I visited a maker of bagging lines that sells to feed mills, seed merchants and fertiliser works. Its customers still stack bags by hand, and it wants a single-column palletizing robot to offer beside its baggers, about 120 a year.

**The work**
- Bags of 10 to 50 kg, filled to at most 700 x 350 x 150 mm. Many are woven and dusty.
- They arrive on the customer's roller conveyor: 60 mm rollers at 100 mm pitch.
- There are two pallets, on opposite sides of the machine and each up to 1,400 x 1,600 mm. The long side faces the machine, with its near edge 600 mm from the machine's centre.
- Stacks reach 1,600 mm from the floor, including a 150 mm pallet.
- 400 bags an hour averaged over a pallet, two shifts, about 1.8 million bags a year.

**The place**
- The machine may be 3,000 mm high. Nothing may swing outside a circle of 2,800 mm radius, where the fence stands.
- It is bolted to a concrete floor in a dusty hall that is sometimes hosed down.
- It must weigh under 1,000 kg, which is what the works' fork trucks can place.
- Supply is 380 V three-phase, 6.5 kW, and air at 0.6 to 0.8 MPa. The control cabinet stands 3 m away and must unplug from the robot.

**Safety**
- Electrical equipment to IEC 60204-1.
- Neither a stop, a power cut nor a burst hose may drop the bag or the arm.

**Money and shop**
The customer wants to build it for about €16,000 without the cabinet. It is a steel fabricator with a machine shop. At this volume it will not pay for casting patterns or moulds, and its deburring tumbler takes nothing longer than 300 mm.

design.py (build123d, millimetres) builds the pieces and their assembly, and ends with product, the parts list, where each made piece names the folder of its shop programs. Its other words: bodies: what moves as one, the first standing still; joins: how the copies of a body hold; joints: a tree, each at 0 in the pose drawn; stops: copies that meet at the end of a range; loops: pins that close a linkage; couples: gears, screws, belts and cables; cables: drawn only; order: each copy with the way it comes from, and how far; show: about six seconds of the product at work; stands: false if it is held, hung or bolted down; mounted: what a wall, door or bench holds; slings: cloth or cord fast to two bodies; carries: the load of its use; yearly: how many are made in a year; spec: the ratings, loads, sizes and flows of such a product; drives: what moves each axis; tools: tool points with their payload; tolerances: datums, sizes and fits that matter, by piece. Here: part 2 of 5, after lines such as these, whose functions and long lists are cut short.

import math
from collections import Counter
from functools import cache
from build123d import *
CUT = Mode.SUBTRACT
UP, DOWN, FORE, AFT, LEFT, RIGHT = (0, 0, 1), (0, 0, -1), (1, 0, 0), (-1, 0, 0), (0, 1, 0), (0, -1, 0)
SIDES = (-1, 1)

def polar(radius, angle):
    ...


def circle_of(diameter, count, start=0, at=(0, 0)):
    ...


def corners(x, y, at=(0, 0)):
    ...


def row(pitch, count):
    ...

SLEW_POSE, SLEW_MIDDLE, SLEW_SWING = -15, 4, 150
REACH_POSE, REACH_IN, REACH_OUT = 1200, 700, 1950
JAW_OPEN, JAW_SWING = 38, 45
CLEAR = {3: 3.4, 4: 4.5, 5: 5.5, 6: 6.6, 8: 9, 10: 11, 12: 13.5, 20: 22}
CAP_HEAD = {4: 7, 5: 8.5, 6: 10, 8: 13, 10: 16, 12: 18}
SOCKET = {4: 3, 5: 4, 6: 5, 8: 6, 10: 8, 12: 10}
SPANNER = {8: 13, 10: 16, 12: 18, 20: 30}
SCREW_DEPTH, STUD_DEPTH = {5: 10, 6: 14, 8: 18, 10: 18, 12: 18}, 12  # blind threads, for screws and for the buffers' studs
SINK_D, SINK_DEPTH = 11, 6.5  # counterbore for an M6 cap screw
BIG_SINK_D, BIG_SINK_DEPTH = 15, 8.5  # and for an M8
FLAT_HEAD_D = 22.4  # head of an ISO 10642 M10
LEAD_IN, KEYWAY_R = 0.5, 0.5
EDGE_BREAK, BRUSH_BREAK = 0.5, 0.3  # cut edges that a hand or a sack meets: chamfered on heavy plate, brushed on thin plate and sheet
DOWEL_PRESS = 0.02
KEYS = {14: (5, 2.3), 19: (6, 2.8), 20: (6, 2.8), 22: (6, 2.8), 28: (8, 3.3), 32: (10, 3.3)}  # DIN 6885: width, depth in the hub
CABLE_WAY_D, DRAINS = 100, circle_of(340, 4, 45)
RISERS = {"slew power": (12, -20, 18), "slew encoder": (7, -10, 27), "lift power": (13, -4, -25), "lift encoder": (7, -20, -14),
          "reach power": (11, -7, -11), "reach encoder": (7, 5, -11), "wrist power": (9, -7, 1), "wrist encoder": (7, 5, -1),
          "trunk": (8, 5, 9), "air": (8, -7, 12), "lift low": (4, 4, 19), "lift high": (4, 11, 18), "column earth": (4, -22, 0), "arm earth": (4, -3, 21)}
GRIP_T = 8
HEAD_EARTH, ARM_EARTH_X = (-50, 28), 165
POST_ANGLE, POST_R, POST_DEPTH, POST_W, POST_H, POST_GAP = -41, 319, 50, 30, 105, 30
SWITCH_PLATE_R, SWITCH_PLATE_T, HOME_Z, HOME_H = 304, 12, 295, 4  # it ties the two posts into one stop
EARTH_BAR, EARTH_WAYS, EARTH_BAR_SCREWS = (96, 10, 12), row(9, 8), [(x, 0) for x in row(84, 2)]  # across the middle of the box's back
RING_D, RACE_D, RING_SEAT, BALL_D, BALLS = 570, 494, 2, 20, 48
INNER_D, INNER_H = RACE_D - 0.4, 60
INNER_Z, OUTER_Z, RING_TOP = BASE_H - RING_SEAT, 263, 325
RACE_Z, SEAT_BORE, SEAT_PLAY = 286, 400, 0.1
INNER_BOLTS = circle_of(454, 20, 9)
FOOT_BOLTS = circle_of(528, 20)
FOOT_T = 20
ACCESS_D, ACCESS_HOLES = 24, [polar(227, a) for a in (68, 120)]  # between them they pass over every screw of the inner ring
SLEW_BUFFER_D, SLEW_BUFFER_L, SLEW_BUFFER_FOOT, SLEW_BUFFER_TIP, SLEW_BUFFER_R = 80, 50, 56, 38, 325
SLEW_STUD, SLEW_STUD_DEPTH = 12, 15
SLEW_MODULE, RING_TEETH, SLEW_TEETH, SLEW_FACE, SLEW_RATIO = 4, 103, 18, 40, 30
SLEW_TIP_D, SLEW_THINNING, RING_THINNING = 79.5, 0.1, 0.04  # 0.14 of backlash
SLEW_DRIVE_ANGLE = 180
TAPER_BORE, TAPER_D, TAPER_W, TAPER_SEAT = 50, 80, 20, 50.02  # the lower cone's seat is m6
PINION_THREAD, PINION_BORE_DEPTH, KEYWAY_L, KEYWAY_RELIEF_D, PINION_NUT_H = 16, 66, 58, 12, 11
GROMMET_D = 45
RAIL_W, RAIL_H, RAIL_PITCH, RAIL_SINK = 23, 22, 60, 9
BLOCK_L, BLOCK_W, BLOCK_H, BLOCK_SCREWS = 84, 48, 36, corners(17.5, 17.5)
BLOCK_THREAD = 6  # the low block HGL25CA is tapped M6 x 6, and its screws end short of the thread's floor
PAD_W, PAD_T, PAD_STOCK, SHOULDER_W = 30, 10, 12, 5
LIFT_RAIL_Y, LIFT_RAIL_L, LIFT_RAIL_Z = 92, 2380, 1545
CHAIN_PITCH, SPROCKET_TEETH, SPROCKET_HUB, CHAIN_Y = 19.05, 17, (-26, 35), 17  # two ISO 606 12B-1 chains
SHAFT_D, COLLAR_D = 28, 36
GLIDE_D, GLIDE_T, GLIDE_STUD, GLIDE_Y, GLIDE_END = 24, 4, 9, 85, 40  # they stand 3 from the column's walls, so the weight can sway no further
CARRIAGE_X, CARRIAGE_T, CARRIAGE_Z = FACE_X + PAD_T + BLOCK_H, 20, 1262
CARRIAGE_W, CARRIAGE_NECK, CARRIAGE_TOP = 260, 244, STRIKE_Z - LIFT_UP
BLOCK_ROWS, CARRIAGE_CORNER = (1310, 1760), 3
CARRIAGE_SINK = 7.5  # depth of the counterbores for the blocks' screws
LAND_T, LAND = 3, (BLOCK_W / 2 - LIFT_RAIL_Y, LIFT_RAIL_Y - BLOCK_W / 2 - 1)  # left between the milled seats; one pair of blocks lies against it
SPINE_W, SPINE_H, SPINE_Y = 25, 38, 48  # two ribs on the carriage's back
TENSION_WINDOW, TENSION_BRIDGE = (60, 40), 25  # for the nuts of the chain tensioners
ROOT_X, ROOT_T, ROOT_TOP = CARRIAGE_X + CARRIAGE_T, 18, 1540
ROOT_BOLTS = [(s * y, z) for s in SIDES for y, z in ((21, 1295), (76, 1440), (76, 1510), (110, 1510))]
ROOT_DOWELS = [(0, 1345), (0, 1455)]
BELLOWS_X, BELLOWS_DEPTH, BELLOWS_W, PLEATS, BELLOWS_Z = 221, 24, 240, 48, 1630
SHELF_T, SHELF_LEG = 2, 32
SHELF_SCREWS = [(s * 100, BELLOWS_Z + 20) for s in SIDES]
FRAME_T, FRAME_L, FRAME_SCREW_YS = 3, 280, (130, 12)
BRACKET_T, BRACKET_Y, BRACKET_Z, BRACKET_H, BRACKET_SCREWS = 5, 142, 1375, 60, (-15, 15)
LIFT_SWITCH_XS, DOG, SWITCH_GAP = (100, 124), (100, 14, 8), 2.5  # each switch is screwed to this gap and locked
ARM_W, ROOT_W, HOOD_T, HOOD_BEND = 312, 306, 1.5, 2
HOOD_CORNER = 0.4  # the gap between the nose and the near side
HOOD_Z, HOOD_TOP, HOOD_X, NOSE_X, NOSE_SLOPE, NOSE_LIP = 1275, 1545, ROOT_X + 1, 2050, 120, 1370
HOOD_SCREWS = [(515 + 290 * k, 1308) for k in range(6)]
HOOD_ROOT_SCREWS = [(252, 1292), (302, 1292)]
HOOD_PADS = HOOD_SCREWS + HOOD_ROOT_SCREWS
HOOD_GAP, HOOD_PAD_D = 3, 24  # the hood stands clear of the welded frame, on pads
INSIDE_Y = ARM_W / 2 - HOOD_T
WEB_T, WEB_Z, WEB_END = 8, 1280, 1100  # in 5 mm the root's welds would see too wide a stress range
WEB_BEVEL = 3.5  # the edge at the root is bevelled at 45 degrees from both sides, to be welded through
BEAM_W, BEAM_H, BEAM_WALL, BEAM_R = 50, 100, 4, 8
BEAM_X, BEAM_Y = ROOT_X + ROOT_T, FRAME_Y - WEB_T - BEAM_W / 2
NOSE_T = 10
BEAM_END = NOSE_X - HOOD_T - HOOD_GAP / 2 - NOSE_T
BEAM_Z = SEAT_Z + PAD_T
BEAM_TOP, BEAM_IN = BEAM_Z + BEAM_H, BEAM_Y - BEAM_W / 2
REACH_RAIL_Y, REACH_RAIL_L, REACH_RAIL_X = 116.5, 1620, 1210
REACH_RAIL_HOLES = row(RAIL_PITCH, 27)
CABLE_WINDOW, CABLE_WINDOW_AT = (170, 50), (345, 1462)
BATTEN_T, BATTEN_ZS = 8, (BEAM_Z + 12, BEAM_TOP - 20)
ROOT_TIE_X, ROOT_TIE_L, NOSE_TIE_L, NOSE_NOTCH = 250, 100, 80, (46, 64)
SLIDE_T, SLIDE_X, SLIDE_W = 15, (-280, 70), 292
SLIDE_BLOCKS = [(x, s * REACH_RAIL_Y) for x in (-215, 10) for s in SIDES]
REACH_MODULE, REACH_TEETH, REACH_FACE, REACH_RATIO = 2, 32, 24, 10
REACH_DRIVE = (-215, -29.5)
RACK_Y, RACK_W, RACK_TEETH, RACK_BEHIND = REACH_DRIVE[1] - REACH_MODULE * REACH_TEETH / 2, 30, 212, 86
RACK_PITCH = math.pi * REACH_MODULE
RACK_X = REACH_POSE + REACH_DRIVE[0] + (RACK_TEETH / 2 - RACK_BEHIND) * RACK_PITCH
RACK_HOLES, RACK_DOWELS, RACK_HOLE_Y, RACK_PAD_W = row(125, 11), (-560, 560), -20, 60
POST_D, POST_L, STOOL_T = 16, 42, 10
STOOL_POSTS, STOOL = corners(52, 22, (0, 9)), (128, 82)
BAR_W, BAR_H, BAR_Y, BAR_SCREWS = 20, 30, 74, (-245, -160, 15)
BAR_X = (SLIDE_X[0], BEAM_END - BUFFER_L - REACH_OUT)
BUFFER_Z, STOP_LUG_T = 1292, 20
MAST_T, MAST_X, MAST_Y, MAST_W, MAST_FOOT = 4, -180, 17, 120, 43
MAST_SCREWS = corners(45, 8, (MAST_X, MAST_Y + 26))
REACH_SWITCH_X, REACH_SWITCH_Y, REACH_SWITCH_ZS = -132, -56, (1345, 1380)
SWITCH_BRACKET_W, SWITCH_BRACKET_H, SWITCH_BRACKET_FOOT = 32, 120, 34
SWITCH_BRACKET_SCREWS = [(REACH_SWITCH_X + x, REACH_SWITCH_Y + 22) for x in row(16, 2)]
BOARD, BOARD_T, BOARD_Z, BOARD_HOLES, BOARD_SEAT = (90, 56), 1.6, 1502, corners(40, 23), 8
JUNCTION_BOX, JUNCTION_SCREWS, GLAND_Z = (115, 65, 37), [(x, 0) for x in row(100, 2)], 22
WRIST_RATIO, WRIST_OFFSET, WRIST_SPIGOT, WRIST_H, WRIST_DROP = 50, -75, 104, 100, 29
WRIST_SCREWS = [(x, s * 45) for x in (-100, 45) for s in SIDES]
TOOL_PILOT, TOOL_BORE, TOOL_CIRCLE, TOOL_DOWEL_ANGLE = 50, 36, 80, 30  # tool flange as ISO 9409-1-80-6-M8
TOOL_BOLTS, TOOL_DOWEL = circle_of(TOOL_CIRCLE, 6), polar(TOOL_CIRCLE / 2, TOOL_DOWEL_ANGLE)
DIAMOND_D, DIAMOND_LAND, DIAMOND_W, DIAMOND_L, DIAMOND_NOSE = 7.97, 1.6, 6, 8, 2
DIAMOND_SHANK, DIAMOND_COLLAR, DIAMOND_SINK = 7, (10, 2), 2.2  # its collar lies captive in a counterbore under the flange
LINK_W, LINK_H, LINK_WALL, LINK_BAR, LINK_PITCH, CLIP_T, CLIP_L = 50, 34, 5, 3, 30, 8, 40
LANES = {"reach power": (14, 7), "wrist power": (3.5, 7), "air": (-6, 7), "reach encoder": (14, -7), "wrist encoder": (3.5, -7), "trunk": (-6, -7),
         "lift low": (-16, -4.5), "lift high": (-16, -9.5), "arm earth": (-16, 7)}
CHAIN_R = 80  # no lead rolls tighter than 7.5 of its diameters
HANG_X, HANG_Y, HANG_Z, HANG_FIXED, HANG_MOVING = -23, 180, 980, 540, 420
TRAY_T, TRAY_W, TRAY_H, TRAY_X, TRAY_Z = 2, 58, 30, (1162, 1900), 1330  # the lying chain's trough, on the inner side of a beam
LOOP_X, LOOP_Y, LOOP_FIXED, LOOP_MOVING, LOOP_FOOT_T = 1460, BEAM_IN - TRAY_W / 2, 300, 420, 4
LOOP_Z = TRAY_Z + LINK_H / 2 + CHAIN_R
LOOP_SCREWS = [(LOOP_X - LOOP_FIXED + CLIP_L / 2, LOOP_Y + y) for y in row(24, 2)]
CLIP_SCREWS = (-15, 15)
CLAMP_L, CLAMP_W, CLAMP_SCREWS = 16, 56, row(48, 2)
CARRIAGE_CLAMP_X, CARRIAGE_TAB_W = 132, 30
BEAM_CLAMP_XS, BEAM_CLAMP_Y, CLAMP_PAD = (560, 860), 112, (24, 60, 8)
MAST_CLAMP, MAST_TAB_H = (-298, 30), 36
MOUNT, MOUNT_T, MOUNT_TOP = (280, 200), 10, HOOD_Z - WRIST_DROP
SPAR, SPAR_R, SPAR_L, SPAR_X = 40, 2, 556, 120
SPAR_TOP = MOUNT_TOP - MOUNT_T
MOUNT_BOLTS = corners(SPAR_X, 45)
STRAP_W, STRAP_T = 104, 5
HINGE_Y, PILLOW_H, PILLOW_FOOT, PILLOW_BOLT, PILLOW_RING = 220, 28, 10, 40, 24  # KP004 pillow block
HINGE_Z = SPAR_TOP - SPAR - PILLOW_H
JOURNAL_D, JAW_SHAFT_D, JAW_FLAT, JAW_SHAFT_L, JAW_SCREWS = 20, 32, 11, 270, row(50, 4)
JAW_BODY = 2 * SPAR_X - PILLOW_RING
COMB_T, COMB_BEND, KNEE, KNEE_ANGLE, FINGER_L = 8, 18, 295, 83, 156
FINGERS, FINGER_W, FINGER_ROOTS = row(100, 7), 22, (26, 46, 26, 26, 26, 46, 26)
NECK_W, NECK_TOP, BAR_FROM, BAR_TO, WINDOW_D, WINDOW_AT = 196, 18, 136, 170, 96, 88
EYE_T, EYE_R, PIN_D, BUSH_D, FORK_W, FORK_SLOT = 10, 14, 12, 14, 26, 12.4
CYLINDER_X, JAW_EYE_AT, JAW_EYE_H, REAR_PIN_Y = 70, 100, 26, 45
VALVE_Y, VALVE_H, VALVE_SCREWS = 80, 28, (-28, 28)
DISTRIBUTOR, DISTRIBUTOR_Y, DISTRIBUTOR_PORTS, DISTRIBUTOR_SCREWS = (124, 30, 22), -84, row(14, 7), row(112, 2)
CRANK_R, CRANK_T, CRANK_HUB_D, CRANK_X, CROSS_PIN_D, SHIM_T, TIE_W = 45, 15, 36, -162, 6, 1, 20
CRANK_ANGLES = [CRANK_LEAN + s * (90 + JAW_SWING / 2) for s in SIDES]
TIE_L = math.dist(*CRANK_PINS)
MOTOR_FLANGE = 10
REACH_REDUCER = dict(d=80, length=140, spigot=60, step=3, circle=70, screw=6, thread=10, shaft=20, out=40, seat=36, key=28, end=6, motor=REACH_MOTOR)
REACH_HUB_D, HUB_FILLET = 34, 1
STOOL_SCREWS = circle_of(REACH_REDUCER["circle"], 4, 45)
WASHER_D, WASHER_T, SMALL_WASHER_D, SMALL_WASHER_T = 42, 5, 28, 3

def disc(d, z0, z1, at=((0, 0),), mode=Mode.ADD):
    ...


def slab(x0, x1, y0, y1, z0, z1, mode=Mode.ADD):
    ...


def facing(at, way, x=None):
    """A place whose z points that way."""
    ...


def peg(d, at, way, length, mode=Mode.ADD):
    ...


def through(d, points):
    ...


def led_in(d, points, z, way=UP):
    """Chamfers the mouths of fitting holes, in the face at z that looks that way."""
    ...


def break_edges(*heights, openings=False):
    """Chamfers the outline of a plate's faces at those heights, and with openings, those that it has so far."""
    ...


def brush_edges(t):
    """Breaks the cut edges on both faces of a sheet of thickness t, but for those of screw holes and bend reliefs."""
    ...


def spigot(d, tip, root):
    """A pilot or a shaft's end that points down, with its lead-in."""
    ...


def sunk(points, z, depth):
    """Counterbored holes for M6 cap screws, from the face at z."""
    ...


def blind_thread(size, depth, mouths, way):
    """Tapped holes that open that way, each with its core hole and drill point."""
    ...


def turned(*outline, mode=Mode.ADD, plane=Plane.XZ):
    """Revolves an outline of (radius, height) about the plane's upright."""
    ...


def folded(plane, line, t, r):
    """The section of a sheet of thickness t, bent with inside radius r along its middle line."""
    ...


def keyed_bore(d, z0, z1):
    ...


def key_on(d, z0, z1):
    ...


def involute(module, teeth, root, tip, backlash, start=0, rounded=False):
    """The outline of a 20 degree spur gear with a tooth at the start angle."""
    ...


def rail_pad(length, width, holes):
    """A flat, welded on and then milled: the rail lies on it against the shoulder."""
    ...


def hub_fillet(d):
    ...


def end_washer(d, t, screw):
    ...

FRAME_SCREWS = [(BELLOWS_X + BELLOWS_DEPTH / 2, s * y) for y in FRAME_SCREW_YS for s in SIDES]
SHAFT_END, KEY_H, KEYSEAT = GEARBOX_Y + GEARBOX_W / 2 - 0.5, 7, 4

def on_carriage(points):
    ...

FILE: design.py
LIFT_BLOCKS = [(s * LIFT_RAIL_Y, z) for s in SIDES for z in BLOCK_ROWS]
LIFT_BLOCK_SCREWS = [(y + u, z + v) for y, z in LIFT_BLOCKS for u, v in BLOCK_SCREWS]
CARRIAGE_H, ROOT_H = CARRIAGE_TOP - CARRIAGE_Z, ROOT_TOP - CARRIAGE_Z
CHAIN_MOUTHS = [(s * CHAIN_Y, CARRIAGE_H, CARRIAGE_T / 2) for s in SIDES]
BRACKET_MOUTHS = [(BRACKET_Y, BRACKET_Z + z - CARRIAGE_Z, CARRIAGE_T / 2) for z in BRACKET_SCREWS]


def make_carriage():
    with BuildPart() as carriage:
        with BuildSketch() as outline:
            Polygon((0, 0), (CARRIAGE_W / 2, 0), (CARRIAGE_W / 2, ROOT_H - 20), (CARRIAGE_NECK / 2, ROOT_H), (CARRIAGE_NECK / 2, CARRIAGE_H), (0, CARRIAGE_H), align=None)
            mirror(about=Plane.YZ)
            ends = outline.vertices().group_by(Axis.Y)
            chamfer(ends[0] + ends[-1], CARRIAGE_CORNER)
            with Locations((BRACKET_Y, BRACKET_Z - CARRIAGE_Z)):  # ear for the chain bracket
                RectangleRounded(40, BRACKET_H + 10, 4, align=(Align.MAX, Align.CENTER))
        extrude(amount=CARRIAGE_T)
        chamfer(carriage.edges().group_by(Axis.Z)[0].filter_by(lambda e: abs(e.center().X) > CARRIAGE_NECK / 4), EDGE_BREAK)  # on the back, its flanks
        slab(*LAND, 0, CARRIAGE_H, -LAND_T, 0)
        with BuildSketch(Plane.XY.offset(CARRIAGE_T)):
            with Locations((0, CARRIAGE_H - TENSION_BRIDGE)):
                RectangleRounded(*TENSION_WINDOW, 3, align=(Align.CENTER, Align.MAX))
        extrude(amount=-CARRIAGE_T - LAND_T, mode=CUT)
        break_edges(CARRIAGE_T, openings=True)
        sunk(on_carriage(LIFT_BLOCK_SCREWS), CARRIAGE_T, CARRIAGE_SINK)
        led_in(SINK_D, on_carriage(LIFT_BLOCK_SCREWS), CARRIAGE_T)
        through(12, on_carriage(ROOT_BOLTS))
        through(10 - DOWEL_PRESS, on_carriage(ROOT_DOWELS))
        led_in(10 - DOWEL_PRESS, on_carriage(ROOT_DOWELS), CARRIAGE_T)
        through(5, on_carriage(SHELF_SCREWS))
        for at in CHAIN_MOUTHS:
            peg(CLEAR[10], at, RIGHT, TENSION_BRIDGE, CUT)
        blind_thread(6, SCREW_DEPTH[6], BRACKET_MOUTHS, FORE)
    return carriage.part


def make_carriage_rib():
    with BuildPart() as rib:
        with BuildSketch():
            Rectangle(SPINE_H, SPINE_W)
        extrude(amount=CARRIAGE_H)
    return rib.part


def make_arm_root():
    with BuildPart() as root:
        with BuildSketch():
            RectangleRounded(ROOT_W, ROOT_H, 3, align=(Align.CENTER, Align.MIN))
        extrude(amount=ROOT_T)
        break_edges(0)
        through(CLEAR[12], on_carriage(ROOT_BOLTS))
        through(10, on_carriage(ROOT_DOWELS))
        led_in(10, on_carriage(ROOT_DOWELS), 0, DOWN)
    return root.part


def make_arm_beam():
    with BuildPart() as beam:
        with BuildSketch(Plane.YZ):
            RectangleRounded(BEAM_W, BEAM_H, BEAM_R)
            RectangleRounded(BEAM_W - 2 * BEAM_WALL, BEAM_H - 2 * BEAM_WALL, BEAM_R - BEAM_WALL, mode=CUT)
        extrude(amount=BEAM_END - BEAM_X)
    return beam.part


def make_root_tie():
    with BuildPart() as tie:
        with BuildSketch():
            Rectangle(ROOT_TIE_L, 2 * BEAM_IN, align=(Align.MIN, Align.CENTER))
        extrude(amount=BATTEN_T)
    return tie.part


def make_nose_tie():
    deep, wide = NOSE_NOTCH
    with BuildPart() as tie:
        with BuildSketch():
            Rectangle(NOSE_TIE_L, 2 * BEAM_IN, align=(Align.MIN, Align.CENTER))
            SlotOverall(2 * deep, wide, mode=CUT)
        extrude(amount=BATTEN_T)
    return tie.part


CLAMP_HOLES = [(0, y) for y in CLAMP_SCREWS]


def make_clamp_pad():
    with BuildPart() as pad:
        with BuildSketch():
            RectangleRounded(CLAMP_PAD[0], CLAMP_PAD[1], 2)
        extrude(amount=CLAMP_PAD[2])
        through(4, CLAMP_HOLES)
    return pad.part


def make_chain_tray():
    half, side = TRAY_T / 2, (TRAY_W - TRAY_T) / 2
    with BuildPart() as tray:
        extrude(folded(Plane.YZ, [(-side, TRAY_H - TRAY_T), (-side, -half), (side, -half), (side, TRAY_H - TRAY_T)], TRAY_T, TRAY_T), TRAY_X[1] - TRAY_X[0], dir=FORE)
        through(CLEAR[4], [(x - TRAY_X[0], y - LOOP_Y) for x, y in LOOP_SCREWS])
    return tray.part


def on_web(points):
    return [(x - BEAM_X, z - WEB_Z) for x, z in points]


def make_arm_web():
    with BuildPart() as web:
        with BuildSketch():
            Polygon(*on_web([(BEAM_X, WEB_Z), (BEAM_END, WEB_Z), (BEAM_END, BEAM_TOP - BEAM_R), (WEB_END, BEAM_TOP - BEAM_R), (BEAM_X + 170, ROOT_TOP - 10), (BEAM_X, ROOT_TOP - 10)]), align=None)
            with Locations(*on_web([CABLE_WINDOW_AT])):
                SlotOverall(*CABLE_WINDOW, mode=CUT)
            with Locations(*on_web([(500 + 280 * k, BEAM_Z + BEAM_H / 2) for k in range(6)])):  # slots for the welds to the beam
                SlotOverall(180, 40, mode=CUT)
        extrude(amount=WEB_T)
        through(5, on_web(HOOD_SCREWS))
        through(6, on_web(HOOD_ROOT_SCREWS))
        brush_edges(WEB_T)
        with BuildSketch(Plane.XZ):
            with Locations((0, 0), (0, WEB_T)):
                RegularPolygon(WEB_BEVEL, 4)
        extrude(amount=ROOT_TOP - WEB_Z, dir=LEFT, mode=CUT)
    return web.part


def make_hood_pad():
    with BuildPart() as pad:
        end_washer(HOOD_PAD_D, HOOD_GAP, 6)
    return pad.part


def make_nose_plate():
    with BuildPart() as plate:
        with BuildSketch():
            Rectangle(ROOT_W, BEAM_TOP + 2 - HOOD_Z, align=(Align.CENTER, Align.MIN))
        extrude(amount=NOSE_T)
    return plate.part


def make_stop_lug():
    with BuildPart() as lug:
        with BuildSketch():
            Polygon((-16, -15), (16, -15), (16, 30), (BEAM_IN - BAR_Y, 36), (BEAM_IN - BAR_Y, 115), (0, 115), (-16, 30), align=None)
        extrude(amount=STOP_LUG_T)
    return lug.part


def make_reach_pad():
    with BuildPart() as pad:
        rail_pad(REACH_RAIL_L, PAD_W, REACH_RAIL_HOLES)
    return pad.part


def on_rack_pad(xs):
    return [(RACK_X + x - REACH_RAIL_X, -REACH_RAIL_Y - RACK_Y - RACK_HOLE_Y) for x in xs]


def make_rack_pad():
    with BuildPart() as pad:
        rail_pad(REACH_RAIL_L, RACK_PAD_W, REACH_RAIL_HOLES)
        through(6, on_rack_pad(RACK_HOLES))
        through(6 - DOWEL_PRESS, on_rack_pad(RACK_DOWELS))
        led_in(6 - DOWEL_PRESS, on_rack_pad(RACK_DOWELS), PAD_T)
    return pad.part


HOOD_L, HOOD_H = NOSE_X - HOOD_X, HOOD_TOP - HOOD_Z


def on_hood(points):
    return [(x - HOOD_X, z - HOOD_Z) for x, z in points]


def hood_flank(height, plane):
    """A side of the hood up to that height, with its screw holes."""
    with BuildSketch(plane, mode=Mode.PRIVATE) as flank:
        Polygon((0, 0), (HOOD_L, 0), (HOOD_L, HOOD_H - NOSE_SLOPE), (HOOD_L - NOSE_SLOPE + HOOD_H - height, height), (0, height), align=None)
        with Locations(*on_hood(HOOD_PADS)):
            Circle(CLEAR[6] / 2, mode=CUT)  # the M6 screws at the root place it; the holes are wide for the row of M5, since the hood is bent and welded
    return flank.sketch


def make_hood(brushed=True):
    """Top, nose and right side in one sheet; a U of this depth would strike the brake's ram."""
    half, corner, relief = HOOD_T / 2, HOOD_T + HOOD_BEND, HOOD_L - NOSE_SLOPE - 6
    setback = half * math.tan(math.radians(22.5))
    nose = [(HOOD_L - NOSE_SLOPE - setback, HOOD_H - half), (HOOD_L - half, HOOD_H - NOSE_SLOPE - setback), (HOOD_L - half, NOSE_LIP - HOOD_Z)]
    with BuildPart() as hood:
        extrude(folded(Plane.XZ.offset(ARM_W / 2 - corner), [(0, HOOD_H - half), *nose], HOOD_T, HOOD_BEND), ARM_W - corner - HOOD_T, dir=LEFT)
        extrude(folded(Plane.XZ.offset(ARM_W / 2 - corner), [(relief + 2, HOOD_H - half), *nose], HOOD_T, HOOD_BEND), HOOD_BEND - HOOD_CORNER, dir=RIGHT)
        extrude(folded(Plane.YZ, [(-ARM_W / 2 + 10, HOOD_H - half), (-ARM_W / 2 + half, HOOD_H - half), (-ARM_W / 2 + half, HOOD_H - 10)], HOOD_T, HOOD_BEND), relief, dir=FORE)
        extrude(hood_flank(HOOD_H - corner, Plane.XZ.offset(INSIDE_Y)), HOOD_T, dir=RIGHT)
        if brushed:
            brush_edges(HOOD_T)
    return hood.part


def make_hood_side():
    with BuildPart() as side:
        extrude(hood_flank(HOOD_H, Plane.XY), HOOD_T)
        with BuildSketch():  # open to the rear, so that the hood slides over the cables
            with Locations((0, CABLE_WINDOW_AT[1] - HOOD_Z)):
                SlotOverall(2 * (CABLE_WINDOW_AT[0] - HOOD_X) + CABLE_WINDOW[0] + 4, CABLE_WINDOW[1] + 4)
        extrude(amount=HOOD_T, mode=CUT)
        brush_edges(HOOD_T)
    return side.part


def make_bellows_shelf():
    half, front = SHELF_T / 2, BELLOWS_X + BELLOWS_DEPTH + 4 - ROOT_X
    with BuildPart() as shelf:
        extrude(folded(Plane.XZ, [(half, SHELF_LEG), (half, -half), (front - half, -half), (front - half, HOOD_TOP + HOOD_GAP - BELLOWS_Z)], SHELF_T, SHELF_T), BELLOWS_W / 2, both=True)
        for y, z in SHELF_SCREWS:
            peg(CLEAR[5], (0, y, z - BELLOWS_Z), FORE, SHELF_T, CUT)
    return shelf.part


def make_bellows_frame():
    with BuildPart() as frame:
        with BuildSketch():
            RectangleRounded(BELLOWS_DEPTH + 4, FRAME_L, 3)
        extrude(amount=FRAME_T)
        through(CLEAR[5], [(0, y) for _, y in FRAME_SCREWS])
    return frame.part


BRACKET_X = HANG_X + CHAIN_R + LINK_H / 2 + CLIP_T
HANG_CLIP_Z = HANG_Z + HANG_MOVING - CLIP_L / 2
BRACKET_TAB = CABLE_WINDOW_AT[1] - LINK_H / 2 - BRACKET_Z
BRACKET_CLAMP = [(CARRIAGE_CLAMP_X - ROOT_X, HANG_Y + y - BRACKET_Y) for y in CLAMP_SCREWS]


def make_chain_bracket():
    half, rear = BRACKET_T / 2, BRACKET_X - ROOT_X
    with BuildPart() as bracket:
        extrude(folded(Plane.XY, [(-1, half), (rear + half, half), (rear + half, HANG_Y + LINK_W / 2 - BRACKET_Y)], BRACKET_T, BRACKET_T), BRACKET_H / 2, both=True)
        tab = [(half, 0), (half, BRACKET_TAB - half), (HANG_Y + CLAMP_W / 2 + 2 - BRACKET_Y, BRACKET_TAB - half)]  # for the leads' clamp
        extrude(folded(Plane.YZ.offset(CARRIAGE_CLAMP_X - ROOT_X), tab, BRACKET_T, BRACKET_T), CARRIAGE_TAB_W / 2, both=True)
        disc(4, BRACKET_TAB - BRACKET_T, BRACKET_TAB, BRACKET_CLAMP, CUT)
        for z in BRACKET_SCREWS:
            peg(CLEAR[6], (-CARRIAGE_T / 2, 0, z), LEFT, BRACKET_T, CUT)
        for x in LIFT_SWITCH_XS:
            peg(12, (x - ROOT_X, 0, 0), LEFT, BRACKET_T, CUT)  # M12 x 1
        peg(5, (ARM_EARTH_X - ROOT_X, 0, 0), LEFT, BRACKET_T, CUT)
        for y in CLIP_SCREWS:
            peg(CLEAR[5], (rear, HANG_Y + y - BRACKET_Y, HANG_CLIP_Z - BRACKET_Z), FORE, BRACKET_T, CUT)
    return bracket.part


# ---------------------------------------------------------------- slide

SLIDE_BLOCK_SCREWS = [(x + u, y + v) for x, y in SLIDE_BLOCKS for u, v in BLOCK_SCREWS]
SLIDE_POSTS = [(REACH_DRIVE[0] + x, REACH_DRIVE[1] + y) for x, y in STOOL_POSTS]
SLIDE_SUNK = SLIDE_BLOCK_SCREWS + WRIST_SCREWS + [(x, BAR_Y) for x in BAR_SCREWS] + MAST_SCREWS + SWITCH_BRACKET_SCREWS


def make_slide_plate():
    """Its own z = 0 is the face that the blocks stand on; the screws go in from below."""
    with BuildPart() as plate:
        with BuildSketch():
            with Locations((sum(SLIDE_X) / 2, 0)):
                RectangleRounded(SLIDE_X[1] - SLIDE_X[0], SLIDE_W, 10)
        extrude(amount=-SLIDE_T)
        break_edges(0, -SLIDE_T)
        through(WRIST_SPIGOT, [(0, 0)])
        led_in(WRIST_SPIGOT, [(0, 0)], -SLIDE_T, DOWN)
        through(CLEAR[8], SLIDE_POSTS)
        disc(BIG_SINK_D, -SLIDE_T, BIG_SINK_DEPTH - SLIDE_T, SLIDE_POSTS, CUT)
        led_in(BIG_SINK_D, SLIDE_POSTS, -SLIDE_T, DOWN)
        through(CLEAR[6], SLIDE_SUNK)
        disc(SINK_D, -SLIDE_T, SINK_DEPTH - SLIDE_T, SLIDE_SUNK, CUT)
        led_in(SINK_D, SLIDE_SUNK, -SLIDE_T, DOWN)
    return plate.part


def make_drive_stool():
    with BuildPart() as stool:
        with BuildSketch():
            with Locations((0, 1)):
                RectangleRounded(*STOOL, 8)
        extrude(amount=STOOL_T)
        through(REACH_REDUCER["spigot"], [(0, 0)])
        led_in(REACH_REDUCER["spigot"], [(0, 0)], STOOL_T)
        through(CLEAR[REACH_REDUCER["screw"]], STOOL_SCREWS)
        through(8, STOOL_POSTS)
    return stool.part


def make_stool_post():
    with BuildPart() as post:
        with BuildSketch():
            Circle(POST_D / 2)
            Circle(CLEAR[8] / 2, mode=CUT)
        extrude(amount=POST_L)
    return post.part


def make_reach_pinion():
    """Its hub reaches the shoulder of the reducer's shaft."""
    pitch, bore, length = REACH_MODULE * REACH_TEETH / 2, REACH_REDUCER["shaft"], REACH_REDUCER["seat"]
    with BuildPart() as gear:
        extrude(involute(REACH_MODULE, REACH_TEETH, pitch - 1.25 * REACH_MODULE, pitch + REACH_MODULE, 0.05 * REACH_MODULE, rounded=True), REACH_FACE)
        disc(REACH_HUB_D, REACH_FACE, length)
        hub_fillet(REACH_HUB_D)
        keyed_bore(bore, 0, length)
        led_in(bore, [(0, 0)], length)
    return gear.part


def make_pinion_washer():
    with BuildPart() as washer:
        end_washer(SMALL_WASHER_D, SMALL_WASHER_T, 6)
    return washer.part


def make_stop_bar():
    with BuildPart() as bar:
        with BuildSketch(Plane.YZ.offset(BAR_X[0])):
            Rectangle(BAR_W, BAR_H, align=(Align.CENTER, Align.MIN))
        extrude(amount=BAR_X[1] - BAR_X[0])
        blind_thread(6, SCREW_DEPTH[6], [(x, 0, 0) for x in BAR_SCREWS], DOWN)
        for x, way in zip(BAR_X, (AFT, FORE)):
            blind_thread(8, STUD_DEPTH, [(x, 0, BUFFER_Z - HOOD_Z)], way)
    return bar.part


MAST_TOP = LOOP_Z + CHAIN_R + LINK_H / 2 + CLIP_T
LOOP_CLIP_X = LOOP_X - LOOP_MOVING + CLIP_L / 2 - REACH_POSE
MAST_FEET = [(x - MAST_X, y - MAST_Y) for x, y in MAST_SCREWS]
MAST_MOUTHS = [(x, 0, BOARD_Z + z - HOOD_Z) for x, z in JUNCTION_SCREWS]
MAST_TAB = LOOP_Z + CHAIN_R - LINK_H / 2 - HOOD_Z
MAST_CLAMP_HOLES = [(MAST_CLAMP[0] + x - MAST_X, MAST_CLAMP[1] - MAST_Y) for x in CLAMP_SCREWS]


def make_chain_mast():
    """A channel that reaches round the chain's tray and lower run; a tab behind it carries the leads' clamp."""
    half, top, (x, y) = MAST_T / 2, MAST_TOP - HOOD_Z, (MAST_CLAMP[0] - MAST_X, MAST_CLAMP[1] - MAST_Y)
    with BuildPart() as mast:
        extrude(folded(Plane.YZ, [(MAST_FOOT, half), (half, half), (half, top + half), (LOOP_Y + LINK_W / 2 - MAST_Y, top + half)], MAST_T, MAST_T), MAST_W / 2, both=True)
        extrude(folded(Plane.YZ.offset(x), [(half, MAST_TAB - MAST_TAB_H), (half, MAST_TAB - half), (y + CLAMP_L / 2, MAST_TAB - half)], MAST_T, MAST_T), CLAMP_W / 2 + 2, both=True)
        slab(x, 0, 0, MAST_T, MAST_TAB - MAST_TAB_H, MAST_TAB - 3 * MAST_T)
        disc(4, MAST_TAB - MAST_T, MAST_TAB, MAST_CLAMP_HOLES, CUT)
        disc(6, 0, MAST_T, MAST_FEET, CUT)
        for at in MAST_MOUTHS:
            peg(4, at, LEFT, MAST_T, CUT)
        disc(CLEAR[5], top, top + MAST_T, [(LOOP_CLIP_X - MAST_X, LOOP_Y + v - MAST_Y) for v in CLIP_SCREWS], CUT)
    return mast.part


SWITCH_BRACKET_FEET = [(x - REACH_SWITCH_X, y - REACH_SWITCH_Y) for x, y in SWITCH_BRACKET_SCREWS]
SWITCH_BRACKET_MOUTHS = [(0, 0, z - HOOD_Z) for z in REACH_SWITCH_ZS]

def make_switch_bracket():
    half = MAST_T / 2
    with BuildPart() as bracket:
        extrude(folded(Plane.YZ, [(SWITCH_BRACKET_FOOT, half), (half, half), (half, SWITCH_BRACKET_H)], MAST_T, MAST_T), SWITCH_BRACKET_W / 2, both=True)
        disc(6, 0, MAST_T, SWITCH_BRACKET_FEET, CUT)
        for at in SWITCH_BRACKET_MOUTHS:
            peg(12, at, LEFT, MAST_T, CUT)  # M12 x 1
    return bracket.part


def make_terminal_board():
    with BuildPart() as board:
        with BuildSketch():
            Rectangle(*BOARD)
        extrude(amount=BOARD_T)
        through(3.2, BOARD_HOLES)
    return board.part


# ---------------------------------------------------------------- gripper

VALVE_HOLES = [(x, VALVE_Y) for x in VALVE_SCREWS]
DISTRIBUTOR_HOLES = [(x, DISTRIBUTOR_Y) for x in DISTRIBUTOR_SCREWS]
PILLOW_BOLTS = [(x, y + s * PILLOW_BOLT) for x, y in corners(SPAR_X, HINGE_Y) for s in SIDES]
SPAR_HOLES = sorted({y for _, y in MOUNT_BOLTS + PILLOW_BOLTS})


def make_mount_plate():
    with BuildPart() as plate:
        with BuildSketch():
            RectangleRounded(*MOUNT, 12)
        extrude(amount=MOUNT_T)
        disc(SINK_D, MOUNT_T - DIAMOND_SINK, MOUNT_T, [TOOL_DOWEL], CUT)
        for d, at, z in ((TOOL_PILOT, (0, 0), MOUNT_T), (8 - DOWEL_PRESS, TOOL_DOWEL, MOUNT_T - DIAMOND_SINK)):
            through(d, [at])
            led_in(d, [at], z)
        through(CLEAR[8], TOOL_BOLTS + MOUNT_BOLTS)
        through(4, VALVE_HOLES + DISTRIBUTOR_HOLES)
    return plate.part


def eye(height, foot):
    """A lug that stands on y = 0, reamed H7 for the bush of a cylinder pin."""
    with BuildSketch(mode=Mode.PRIVATE) as outline:
        Polygon((-foot / 2, 0), (foot / 2, 0), (EYE_R, height), (-EYE_R, height), align=None)
        with Locations((0, height)):
            Circle(EYE_R)
            Circle(BUSH_D / 2, mode=CUT)
    extrude(outline.sketch, EYE_T)
    led_in(BUSH_D, [(0, height)], EYE_T)


REAR_EYE_H = SPAR_TOP - HINGE_Z


def make_rear_eye():
    with BuildPart() as lug:
        eye(REAR_EYE_H, 40)
    return lug.part


def make_jaw_eye():
    with BuildPart() as lug:
        eye(JAW_EYE_H, 40)
    return lug.part


def make_frame_bar():
    with BuildPart() as bar:
        with BuildSketch(Plane.XZ):
            RectangleRounded(SPAR, SPAR, SPAR_R)
        extrude(amount=SPAR_L / 2, both=True)
        chamfer(bar.faces().filter_by(Plane.XZ).edges(), BRUSH_BREAK)
        through(CLEAR[8], [(0, y) for y in SPAR_HOLES])
    return bar.part


def make_frame_strap():
    with BuildPart() as strap:
        with BuildSketch():
            RectangleRounded(MOUNT[0], STRAP_W, 6)
        extrude(amount=STRAP_T)
        through(CLEAR[8], corners(SPAR_X, PILLOW_BOLT))
    return strap.part


def make_jaw_shaft():
    with BuildPart() as shaft:
        disc(JOURNAL_D, CRANK_X, JAW_SHAFT_L / 2)
        chamfer(shaft.edges().filter_by(GeomType.CIRCLE), LEAD_IN)
        disc(JAW_SHAFT_D, -JAW_BODY / 2, JAW_BODY / 2)
        slab(JAW_FLAT, JAW_SHAFT_D, -JAW_SHAFT_D, JAW_SHAFT_D, -JAW_BODY / 2, JAW_BODY / 2, CUT)  # the comb's seat
        for z in JAW_SCREWS:
            peg(8, (JAW_FLAT, 0, z), AFT, JAW_SHAFT_D, CUT)
        peg(CROSS_PIN_D, (JOURNAL_D, 0, CRANK_X + CRANK_T / 2), AFT, 2 * JOURNAL_D, CUT)
    return shaft.part


# Each crank's cross pin stands square to its shaft's flat
CROSS_PIN_WAYS = [(*polar(1, 90 - s * (90 - JAW_OPEN) - a), 0) for s, a in zip(SIDES, CRANK_ANGLES)]
CROSS_PIN_MOUTHS = [(CRANK_HUB_D / 2 * x, CRANK_HUB_D / 2 * y, CRANK_T / 2) for x, y, _ in CROSS_PIN_WAYS]


def crank(k):
    hub = CRANK_HUB_D / 2
    flank = math.degrees(math.acos((hub - EYE_R) / CRANK_R))
    with BuildSketch(mode=Mode.PRIVATE) as outline:
        with BuildLine():
            round_hub = CenterArc((0, 0), hub, flank, 360 - 2 * flank)
            round_eye = CenterArc((CRANK_R, 0), EYE_R, -flank, 2 * flank)
            Line(round_hub @ 1, round_eye @ 0)
            Line(round_eye @ 1, round_hub @ 0)
        make_face()
    extrude(outline.sketch, CRANK_T, dir=UP)
    for d, at, z, way in ((JOURNAL_D, (0, 0), CRANK_T, UP), (PIN_D, (CRANK_R, 0), 0, DOWN)):
        through(d, [at])
        led_in(d, [at], z, way)
    with Locations(facing((0, 0, CRANK_T / 2), CROSS_PIN_WAYS[k], UP)):
        Cylinder(CROSS_PIN_D / 2, 2 * CRANK_HUB_D, mode=CUT)


def make_right_crank():
    with BuildPart() as lever:
        crank(0)
    return lever.part


def make_left_crank():
    with BuildPart() as lever:
        crank(1)
    return lever.part


TIE_EYES = [(0, 0), (TIE_L, 0)]


def make_jaw_link():
    with BuildPart() as link:
        with BuildSketch():
            Rectangle(TIE_L, TIE_W, align=(Align.MIN, Align.CENTER))
            with Locations(*TIE_EYES):
                Circle(EYE_R)
        extrude(amount=EYE_T)
        brush_edges(EYE_T)
        through(BUSH_D, TIE_EYES)
        led_in(BUSH_D, TIE_EYES, EYE_T)
    return link.part


def make_jaw_comb(brushed=True):
    """Its inner face is z = 0; it hangs down -y from the shaft, and the fingers turn in toward -z."""
    tangent = (COMB_BEND + COMB_T / 2) * math.tan(math.radians(KNEE_ANGLE / 2))
    flat, tip = KNEE - tangent, FINGER_W / 2
    knee = Axis((0, -flat, -COMB_BEND), FORE)
    with BuildPart() as comb:
        with BuildSketch() as back:
            Polygon((-NECK_W / 2, NECK_TOP), (-NECK_W / 2 - 12, -BAR_FROM), (NECK_W / 2 + 12, -BAR_FROM), (NECK_W / 2, NECK_TOP), align=None)
            with Locations((0, -(BAR_FROM + BAR_TO) / 2)):
                Rectangle(2 * FINGERS[-1] + FINGER_ROOTS[-1], BAR_TO - BAR_FROM)
            for x, root in zip(FINGERS, (w / 2 for w in FINGER_ROOTS)):
                with Locations((x, 0)):
                    Polygon((-root, -BAR_TO), (-root, -BAR_TO - 45), (-tip, -BAR_TO - 65), (-tip, -flat), (tip, -flat), (tip, -BAR_TO - 65), (root, -BAR_TO - 45), (root, -BAR_TO), align=None)
            at_height = lambda y, x0, x1: back.vertices().filter_by(lambda v: abs(v.Y - y) < 0.01 and x0 <= abs(v.X) < x1)
            fillet(at_height(-BAR_FROM, 0, NECK_W), 50)
            fillet(at_height(-BAR_FROM, FINGERS[-1], math.inf) + at_height(NECK_TOP, 0, NECK_W), 12)
            fillet(at_height(-BAR_TO, 0, FINGERS[-1]), 16)
        extrude(amount=COMB_T)
        through(WINDOW_D, [(0, -WINDOW_AT)])
        through(CLEAR[8], [(x, 0) for x in JAW_SCREWS])
        for end in comb.faces().filter_by(Plane.XZ).group_by(Axis.Y)[0]:
            revolve(end, knee, KNEE_ANGLE)
        with BuildSketch(Plane(Vector(0, -flat, -COMB_BEND) + Vector(0, 0, COMB_BEND).rotate(Axis.X, KNEE_ANGLE), FORE, Vector(UP).rotate(Axis.X, KNEE_ANGLE))):
            with Locations(*[(x, 0) for x in FINGERS]):
                Rectangle(FINGER_W, FINGER_L - tangent - tip, align=(Align.CENTER, Align.MAX))
                with Locations((0, tangent + tip - FINGER_L)):
                    Circle(tip)
        extrude(amount=COMB_T)
        if brushed:
            brush_edges(COMB_T)
    return comb.part


PIN_HEAD_D, PIN_HEAD_T, PIN_L, PIN_PLAY, CLIP_GROOVE_D, CLIP_GROOVE_W = 18, 4, 31, 0.05, 9, 1.15  # groove for a DIN 6799 9 clip
CLIP_AT = FORK_W + 0.2


def make_cylinder_pin():
    r = (PIN_D - PIN_PLAY) / 2
    with BuildPart() as pin:
        turned((0, PIN_HEAD_T), (0, -PIN_L), (r - LEAD_IN, -PIN_L), (r, LEAD_IN - PIN_L), (r, -CLIP_AT - CLIP_GROOVE_W), (CLIP_GROOVE_D / 2, -CLIP_AT - CLIP_GROOVE_W),
               (CLIP_GROOVE_D / 2, -CLIP_AT), (r, -CLIP_AT), (r, 0), (PIN_HEAD_D / 2, 0), (PIN_HEAD_D / 2, PIN_HEAD_T))
    return pin.part


# ---------------------------------------------------------------- bought: fasteners

def hexagon(across, z0, z1, mode=Mode.ADD):
    with BuildSketch(Plane.XY.offset(z0), mode=Mode.PRIVATE) as section:
        RegularPolygon(across / 2, 6, major_radius=False)
    extrude(section.sketch, z1 - z0, mode=mode)


@cache
def cap_screw(d, length):
    with BuildPart() as screw:
        disc(d, -length, 0)
        disc(CAP_HEAD[d], 0, d)
        hexagon(SOCKET[d], 0.45 * d, d, CUT)
    return screw.part


@cache
def button_screw(d, length):
    head, high, socket = {3: (5.6, 2.4, 2), 4: (7.6, 2.2, 2.5), 5: (9.5, 2.75, 3), 6: (10.5, 3.3, 4), 8: (14, 4.4, 5)}[d]
    with BuildPart() as screw:
        turned((0, -length), (d / 2, -length), (d / 2, 0), (head / 2, 0), (head / 2, 0.15 * high), (0.42 * head, 0.55 * high), (0.25 * head, high), (0, high))
        hexagon(socket * 0.8, 0.4 * high, high, CUT)
    return screw.part


def flat_screw(length):
    with BuildPart() as screw:
        turned((0, -length), (5, -length), (5, 5 - FLAT_HEAD_D / 2), (FLAT_HEAD_D / 2, 0), (0, 0))
        hexagon(6, -4, 0, CUT)
    return screw.part


@cache
def hex_bolt(d, length):
    with BuildPart() as bolt:
        disc(d, -length, 0)
        hexagon(SPANNER[d], 0, {8: 5.3, 10: 6.4, 12: 7.5}[d])
    return bolt.part


NUT_H = {8: 6.8, 10: 8.4, 12: 10.8, 20: 18}


@cache
def hex_nut(d, high=None, across=None):
    with BuildPart() as nut:
        hexagon(across or SPANNER[d], 0, high or NUT_H[d])
        through(d, [(0, 0)])
    return nut.part


@cache
def lock_nut(d):
    with BuildPart() as nut:
        add(hex_nut(d))
        disc(0.9 * SPANNER[d], NUT_H[d], {8: 9.2, 12: 14.4}[d])
        through(d, [(0, 0)])
    return nut.part


@cache
def sleeve(bore, d, length):
    """A washer, dowel, standoff or stud, standing on z = 0."""
    with BuildPart() as part:
        disc(d, 0, length)
        if bore:
            through(bore, [(0, 0)])
    return part.part


def make_diamond_pin():
    """Its collar stands on z = 0; its head is relieved along x, and bears on two lands."""
    r, land, (collar, root) = DIAMOND_D / 2, DIAMOND_LAND / 2, DIAMOND_COLLAR
    edge, tip = math.sqrt(r ** 2 - land ** 2), root + DIAMOND_L
    with BuildPart() as pin:
        turned((0, root), (r, root), (r, tip - DIAMOND_NOSE), (r - LEAD_IN, tip), (0, tip))
        with BuildSketch(Plane.XY.offset(root)):
            Polygon((land, edge), (DIAMOND_W / 2, 0), (land, -edge), (land, -DIAMOND_D), (DIAMOND_D, 0), (land, DIAMOND_D), align=None)
            mirror(about=Plane.YZ)
        extrude(amount=DIAMOND_L, dir=UP, mode=CUT)
        disc(collar, 0, root)
        spigot(8, -DIAMOND_SHANK, 0)
    return pin.part


LUG_T, LUG_MOUTH, LOCK_WASHER_T = 1, (20, 0, 3), 0.6


def make_earth_lug():
    with BuildPart() as lug:
        disc(10, 0, LUG_T)
        slab(0, 12, -3, 3, 0, LUG_T)
        peg(6, LUG_MOUTH, AFT, 11)
        through(5.3, [(0, 0)])
    return lug.part


def make_lock_washer():
    with BuildPart() as washer:
        disc(10, 0, LOCK_WASHER_T)
        through(5.3, [(0, 0)])
        with PolarLocations(5, 11):
            Box(2.4, 0.4, 4 * LOCK_WASHER_T, mode=CUT)
    return washer.part


def make_earth_bar():
    long, wide, high = EARTH_BAR
    with BuildPart() as bar:
        slab(-long / 2, long / 2, -wide / 2, wide / 2, 0, high)
        disc(7, high, high + 4, [(x, 0) for x in EARTH_WAYS])  # clamping screws
        for x in EARTH_WAYS:
            peg(4.4, (x, -wide / 2, high / 2), LEFT, wide, CUT)
            slab(x - 0.5, x + 0.5, -wide / 2, wide / 2, high + 2.5, high + 4, CUT)
        through(CLEAR[4], EARTH_BAR_SCREWS)
    return bar.part


def make_e_clip():
    with BuildPart() as clip:
        disc(18.5, 0, 1.1)
        through(CLIP_GROOVE_D, [(0, 0)])
        slab(0, 10, -3.8, 3.8, 0, 1.1, CUT)
    return clip.part


@cache
def parallel_key(length):
    with BuildPart() as key:
        with BuildSketch():
            SlotOverall(length, KEYS[SHAFT_D][0])
        extrude(amount=KEY_H)
    return key.part


def round_buffer(d, length, size, stud):
    with BuildPart() as buffer:
        turned((0, -stud), (size / 2, -stud), (size / 2, 0), (d / 2, 0), (d / 2, length - 4), (d / 2 - 4, length), (0, length))
    return buffer.part


def make_slew_buffer():
    foot, tip = SLEW_BUFFER_FOOT / 2, SLEW_BUFFER_TIP / 2
    with BuildPart() as buffer:
        with BuildSketch(Plane.XZ):
            with BuildLine():
                Polyline((tip, SLEW_BUFFER_L), (0, SLEW_BUFFER_L), (0, -SLEW_STUD), (5, -SLEW_STUD), (5, 0), (foot, 0))
                ThreePointArc((foot, 0), (SLEW_BUFFER_D / 2, 0.45 * SLEW_BUFFER_L), (tip, SLEW_BUFFER_L))
            make_face()
        revolve(axis=Axis.Z)
    return buffer.part


def make_weight_glide():
    with BuildPart() as glide:
        turned((0, -GLIDE_STUD), (4, -GLIDE_STUD), (4, 0), (GLIDE_D / 2, 0), (GLIDE_D / 2, GLIDE_T - 1.5), (GLIDE_D / 2 - 3, GLIDE_T), (0, GLIDE_T))
        hexagon(4, 0, GLIDE_T, CUT)
    return glide.part


NIPPLE_THREAD = 5.5


def make_grease_nipple():
    with BuildPart() as nipple:
        turned((0, -NIPPLE_THREAD), (3, -NIPPLE_THREAD), (3, 3), (2.2, 5), (3.2, 7.5), (2.2, 10), (0, 10))
        hexagon(7, 0, 3)
    return nipple.part


def make_access_plug():
    r = ACCESS_D / 2
    with BuildPart() as plug:
        turned((0, 2), (r + 3, 2), (r + 3, 0), (r, 0), (r, -FOOT_T), (r + 0.8, -FOOT_T), (r - 1, -FOOT_T - 3), (r - 3, -FOOT_T - 3), (r - 3, 0), (0, 0))
    return plug.part


@cache
def grommet(wall, d=GROMMET_D):
    r = d / 2
    with BuildPart() as ring:
        turned((r - 3, -wall - 2), (r + 2, -wall - 2), (r + 2, -wall), (r, -wall), (r, 0), (r + 4, 0), (r + 4, 2), (r - 3, 2))
    return ring.part


def make_window_grommet():
    """It lines the web's window, and its collar runs on through the hood's slot."""
    long, wide = CABLE_WINDOW
    with BuildPart() as ring:
        for more, z0, z1, mode in ((4, -WEB_T - 2, -WEB_T, Mode.ADD), (8, 0, 2, Mode.ADD), (0, -WEB_T, HOOD_GAP + HOOD_T + 2, Mode.ADD), (-6, -WEB_T - 2, HOOD_GAP + HOOD_T + 2, CUT)):
            with BuildSketch(Plane.XY.offset(z0)):
                SlotOverall(long + more, wide + more)
            extrude(amount=z1 - z0, mode=mode)
    return ring.part


def cable_grip(wall, leads, way=CABLE_WAY_D):
    """It seals round each lead and holds it."""
    with BuildPart() as grip:
        add(grommet(wall, way))
        disc(way - 2, -GRIP_T, 0)
        for d, x, y in leads.values():
            through(d, [(x, y)])
    return grip.part


def make_lead_clamp():
    """The leads run along x, each in its lane and layer; two screws draw its three bars down on them."""
    with BuildPart() as clamp:
        Box(CLAMP_L, CLAMP_W, LINK_H)
        for name, (lane, layer) in LANES.items():
            peg(RISERS[name][0], (-CLAMP_L / 2, lane, layer), FORE, CLAMP_L, CUT)
        through(CLEAR[4], CLAMP_HOLES)
    return clamp.part


GLAND_THREAD = 8


def gland(d):
    across, high, bore = {12: (15, 22, 6), 16: (19, 25, 8)}[d]
    with BuildPart() as body:
        turned((0, -GLAND_THREAD), (d / 2, -GLAND_THREAD), (d / 2, high - 3), (bore / 2 + 1, high), (0, high))
        for z0, z1 in ((0, 4), (8, high - 5)):
            hexagon(across, z0, z1)
        through(bore, [(0, 0)])
    return body.part


# ---------------------------------------------------------------- bought: bearings and guides

def race_groove(z):
    with Locations((0, 0, z)):
        Torus(RACE_D / 2, BALL_D / 2 + 0.1, mode=CUT)


def make_inner_ring():
    pitch = SLEW_MODULE * RING_TEETH / 2
    with BuildPart() as ring:
        disc(INNER_D, 0, INNER_H)
        race_groove(RACE_Z - INNER_Z)
        extrude(involute(SLEW_MODULE, RING_TEETH, pitch - 0.9 * SLEW_MODULE, pitch + 1.25 * SLEW_MODULE, -RING_THINNING, SLEW_DRIVE_ANGLE + SLEW_POSE), INNER_H, mode=CUT)
        with Locations(*[(x, y, INNER_H) for x, y in INNER_BOLTS]):
            CounterBoreHole(CLEAR[12] / 2, 10, 13)
    return ring.part


OUTER_H, HOME_ANGLE = RING_TOP - OUTER_Z, POST_ANGLE - 5
HOME_MOUTH, HOME_WAY = (*polar(RING_D / 2 - 0.5, HOME_ANGLE), HOME_Z - OUTER_Z), (*polar(1, HOME_ANGLE), 0)


def make_outer_ring():
    with BuildPart() as ring:
        turned((RACE_D / 2, 0), (RING_D / 2 - 1, 0), (RING_D / 2, 1), (RING_D / 2, OUTER_H), (RACE_D / 2, OUTER_H))
        race_groove(RACE_Z - OUTER_Z)
        disc(12, OUTER_H - 26, OUTER_H, FOOT_BOLTS, CUT)
        peg(16, HOME_MOUTH, HOME_WAY, 2, CUT)
        peg(8, HOME_MOUTH, tuple(-Vector(HOME_WAY)), 13, CUT)
        with Locations(*[facing((*polar(RING_D / 2, a), RACE_Z - OUTER_Z), (*polar(-1, a), 0), UP) for a in (81, 135)]):  # sunk grease nipples
            disc(14, -1, 12, mode=CUT)
            disc(6.5, 2, 12)
    return ring.part


def make_ring_balls():
    with BuildPart() as balls:
        turned((RACE_D / 2 - 2, -2), (RACE_D / 2 + 2, -2), (RACE_D / 2 + 2, 2), (RACE_D / 2 - 2, 2))
        with PolarLocations(RACE_D / 2, BALLS):
            Sphere(BALL_D / 2)
    return balls.part


def make_ring_seal():
    lip = INNER_D / 2 - 0.5  # it presses on the inner ring
    with BuildPart() as seal:
        turned((lip, -5), (RACE_D / 2 + 6, -2), (RACE_D / 2 + 6, 0), (RACE_D / 2 + 2, 0), (lip, -3.5))
    return seal.part


def taper_ring(seat, play):
    """The cone with its rollers, or the cup; the rollers' large ends lie at z = 0."""
    with BuildPart() as ring:
        turned((seat / 2, HUB_FILLET), (seat / 2 + math.copysign(HUB_FILLET, 75 - seat), 0), (37.5 + play, 0), (32.5 + play, TAPER_W), (seat / 2, TAPER_W))
    return ring.part


def make_pinion_nut():
    with BuildPart() as nut:
        turned((TAPER_BORE / 2, 0), (30.5, 0), (35, 2.5), (35, PINION_NUT_H), (TAPER_BORE / 2, PINION_NUT_H))
        with PolarLocations(35, 4):
            Box(5, 6, 2 * PINION_NUT_H, mode=CUT)
    return nut.part


def rail_section(play):
    w, waist = RAIL_W / 2 + play, RAIL_W / 2 - 3 + play
    with BuildSketch(Plane.YZ, mode=Mode.PRIVATE) as section:
        Polygon((0, 0), (w, 0), (w, 6), (waist, 9 + play), (waist, 13 - play), (w, 16 - play), (w, RAIL_H - 2 + play), (w - 2, RAIL_H + play), (0, RAIL_H + play), align=None)
        mirror(about=Plane.YZ)
    return section.sketch


def profile_rail(length, holes):
    with BuildPart() as rail:
        extrude(rail_section(0), length / 2, both=True)
        with Locations(*[(x, 0, RAIL_H) for x in holes]):
            CounterBoreHole(3.5, SINK_D / 2, RAIL_SINK)
    return rail.part


def make_rail_block():
    with BuildPart() as block:
        slab(-29, 29, -BLOCK_W / 2, BLOCK_W / 2, 5.5, BLOCK_H)
        slab(-BLOCK_L / 2, BLOCK_L / 2, 1 - BLOCK_W / 2, BLOCK_W / 2 - 1, 5.5, BLOCK_H - 1.5)  # end caps with wipers
        extrude(rail_section(0.05), BLOCK_L / 2, both=True, mode=CUT)
        disc(6, BLOCK_H - BLOCK_THREAD, BLOCK_H, BLOCK_SCREWS, CUT)
    return block.part


def make_rack():
    m, lean = REACH_MODULE, math.tan(math.radians(20))
    flank = lambda h: RACK_PITCH / 4 - 0.05 - h * lean
    teeth = [(x + s * flank(h), h) for x in row(RACK_PITCH, RACK_TEETH) for s, h in ((-1, -1.25 * m), (-1, m), (1, m), (1, -1.25 * m))]
    end = RACK_TEETH * RACK_PITCH / 2
    with BuildPart() as rack:
        with BuildSketch():
            Polygon((-end, m - RACK_W), (end, m - RACK_W), (end, -1.25 * m), *teeth[::-1], (-end, -1.25 * m), align=None)
        extrude(amount=REACH_FACE)
        through(CLEAR[6], [(x, RACK_HOLE_Y) for x in RACK_HOLES])
        disc(SINK_D, 0, 7, [(x, RACK_HOLE_Y) for x in RACK_HOLES], CUT)
        through(6, [(x, RACK_HOLE_Y) for x in RACK_DOWELS])  # sold drilled 5.7 in its soft back, and reamed with the pad
    return rack.part


def make_pillow_housing():
    """Its bore lies along z, and its foot toward +y."""
    with BuildPart() as housing:
        disc(52, -10, 10)
        slab(-50, 50, PILLOW_H - PILLOW_FOOT, PILLOW_H, -10, 10)
        slab(-26, 26, 0, PILLOW_H, -10, 10)
        disc(28.1, -10, 10, mode=CUT)
        disc(36.1, -4.1, 4.1, mode=CUT)
        for s in SIDES:
            peg(10, (s * PILLOW_BOLT, PILLOW_H, 0), RIGHT, PILLOW_FOOT, CUT)
    return housing.part


def make_pillow_insert():
    with BuildPart() as insert:
        disc(28, -PILLOW_RING / 2, PILLOW_RING / 2)
        disc(36, -4, 4)
        through(JOURNAL_D, [(0, 0)])
    return insert.part


# ---------------------------------------------------------------- bought: servos and reducers, the shaft toward -z

def octagon(across, z0, z1):
    with BuildSketch(Plane.XY.offset(z0), mode=Mode.PRIVATE) as section:
        RegularPolygon(across / 2, 8, major_radius=False, rotation=22.5)
    extrude(section.sketch, z1 - z0)


def square_flange(side, z0, z1, at=(0, 0)):
    with BuildSketch(Plane.XY.offset(z0), mode=Mode.PRIVATE) as section:
        with Locations(at):
            RectangleRounded(side, side, side / 14)
    extrude(section.sketch, z1 - z0)


def motor_bolts(motor, at=(0, 0)):
    return circle_of(motor["circle"], 4, 45, at)


def motor_plug(motor, encoder):
    """Where the power or the encoder lead leaves its plug, which points along +x."""
    z = motor["body"] + motor["brake"] + motor["encoder"] / 2 if encoder else motor["body"] - 0.2 * motor["frame"]
    return 0.8 * motor["frame"], 0, z


def plug_on(motor, encoder, start):
    x, y, z = motor_plug(motor, encoder)
    d = motor["frame"] / (10 if encoder else 7) + 8
    peg(d * 0.8, (start, y, z), FORE, x - start)
    peg(d, (0.55 * motor["frame"], y, z), FORE, 0.12 * motor["frame"])


def motor_housing(motor):
    frame, body = motor["frame"], motor["body"]
    with BuildPart() as housing:
        square_flange(frame, 0, MOTOR_FLANGE)
        octagon(frame - 2, MOTOR_FLANGE, body)
        spigot(motor["spigot"], -motor["step"], 0)
        plug_on(motor, False, 0.45 * frame)
        disc(0.86 * frame, 12, body - 10, mode=CUT)
        through(motor["shaft"] + 0.1, [(0, 0)])
        through(CLEAR[motor["screw"]], motor_bolts(motor))
    return housing.part


def motor_stator(motor):
    r, top = motor["frame"] / 2, motor["body"] - 14
    with BuildPart() as stator:
        turned((0.58 * r, 16), (0.78 * r, 16), (0.78 * r, 26), (0.86 * r, 26), (0.86 * r, top - 10), (0.78 * r, top - 10), (0.78 * r, top), (0.58 * r, top), (0.58 * r, top - 10), (0.52 * r, top - 10), (0.52 * r, 26), (0.58 * r, 26))
    return stator.part


def motor_rotor(motor):
    body = motor["body"]
    with BuildPart() as rotor:
        spigot(motor["shaft"], -motor["out"], body + motor["brake"] + 8)
        disc(motor["shaft"] + 8, 12.2, body - 10.2)
        disc(0.5 * motor["frame"], 26, body - 24)
        key_on(motor["shaft"], 3 - motor["out"], -motor["step"] - 5)
        disc(0.7 * motor["frame"], body + 8, body + 14)  # brake disc
    return rotor.part


def motor_brake(motor):
    body = motor["body"]
    with BuildPart() as brake:
        octagon(motor["frame"] - 5, body, body + motor["brake"])
        disc(0.74 * motor["frame"], body + 7.7, body + 14.3, mode=CUT)
        through(motor["shaft"] + 2, [(0, 0)])
    return brake.part


def motor_encoder(motor):
    z, d = motor["body"] + motor["brake"], 0.8 * motor["frame"]
    with BuildPart() as encoder:
        disc(d, z, z + motor["encoder"])
        fillet(encoder.edges().sort_by(Axis.Z)[-1], 4)
        plug_on(motor, True, d / 2 - 3)
        disc(d - 8, z, z + 12, mode=CUT)
    return encoder.part


def motor_seat(motor, z, at=(0, 0)):
    """The adapter's face at z: spigot recess, room for the input hub, and tapped holes."""
    disc(motor["spigot"], z - motor["step"] - 1, z, [at], CUT)
    disc(motor["shaft"] + 14.1, z - motor["out"] - 6.2, z, [at], CUT)
    disc(motor["screw"], z - 2 * motor["screw"] - 2, z, motor_bolts(motor, at), CUT)


def input_hub(motor, z):
    disc(motor["shaft"] + 14, z - motor["out"] - 6, z - motor["step"] - 0.2)
    keyed_bore(motor["shaft"], z - motor["out"] - 0.5, z)


def gear_room(reducer):
    """From where to where the planet carrier lies, and its diameter."""
    return 0.22 * reducer["length"], reducer["length"] - reducer["motor"]["out"] - 12, 0.74 * reducer["d"]


def reducer_face(reducer):
    """The output's end of a case: its spigot and tapped holes."""
    spigot(reducer["spigot"], -reducer["step"], 0)
    disc(reducer["screw"], 0, reducer["thread"], circle_of(reducer["circle"], 4, 45), CUT)


def reducer_shaft(reducer, top):
    out = reducer["out"]
    spigot(reducer["shaft"], 0.5 - out, 0)
    key_on(reducer["shaft"], 4 - out, 4 + reducer["key"] - out)
    disc(reducer["shaft"] + 8, reducer["seat"] - out, top)
    disc(reducer["end"], 0.5 - out, 2.5 * reducer["end"] - out, mode=CUT)


def reducer_case(reducer):
    motor, length, (z0, z1, d) = reducer["motor"], reducer["length"], gear_room(reducer)
    with BuildPart() as case:
        disc(reducer["d"], 0, length)
        square_flange(motor["frame"], length - 2 * motor["screw"] - 6, length)
        reducer_face(reducer)
        motor_seat(motor, length)
        disc(d + 4, z0 - 0.2, z1 + 0.2, mode=CUT)
        disc(reducer["shaft"] + 8.1, -reducer["step"], z0, mode=CUT)
        disc(0.16 * reducer["d"] + 1, z1, length, mode=CUT)
    return case.part


def reducer_input(reducer):
    with BuildPart() as sun:
        disc(0.16 * reducer["d"], gear_room(reducer)[0] + 6, reducer["length"] - reducer["motor"]["out"] - 5)
        input_hub(reducer["motor"], reducer["length"])
    return sun.part
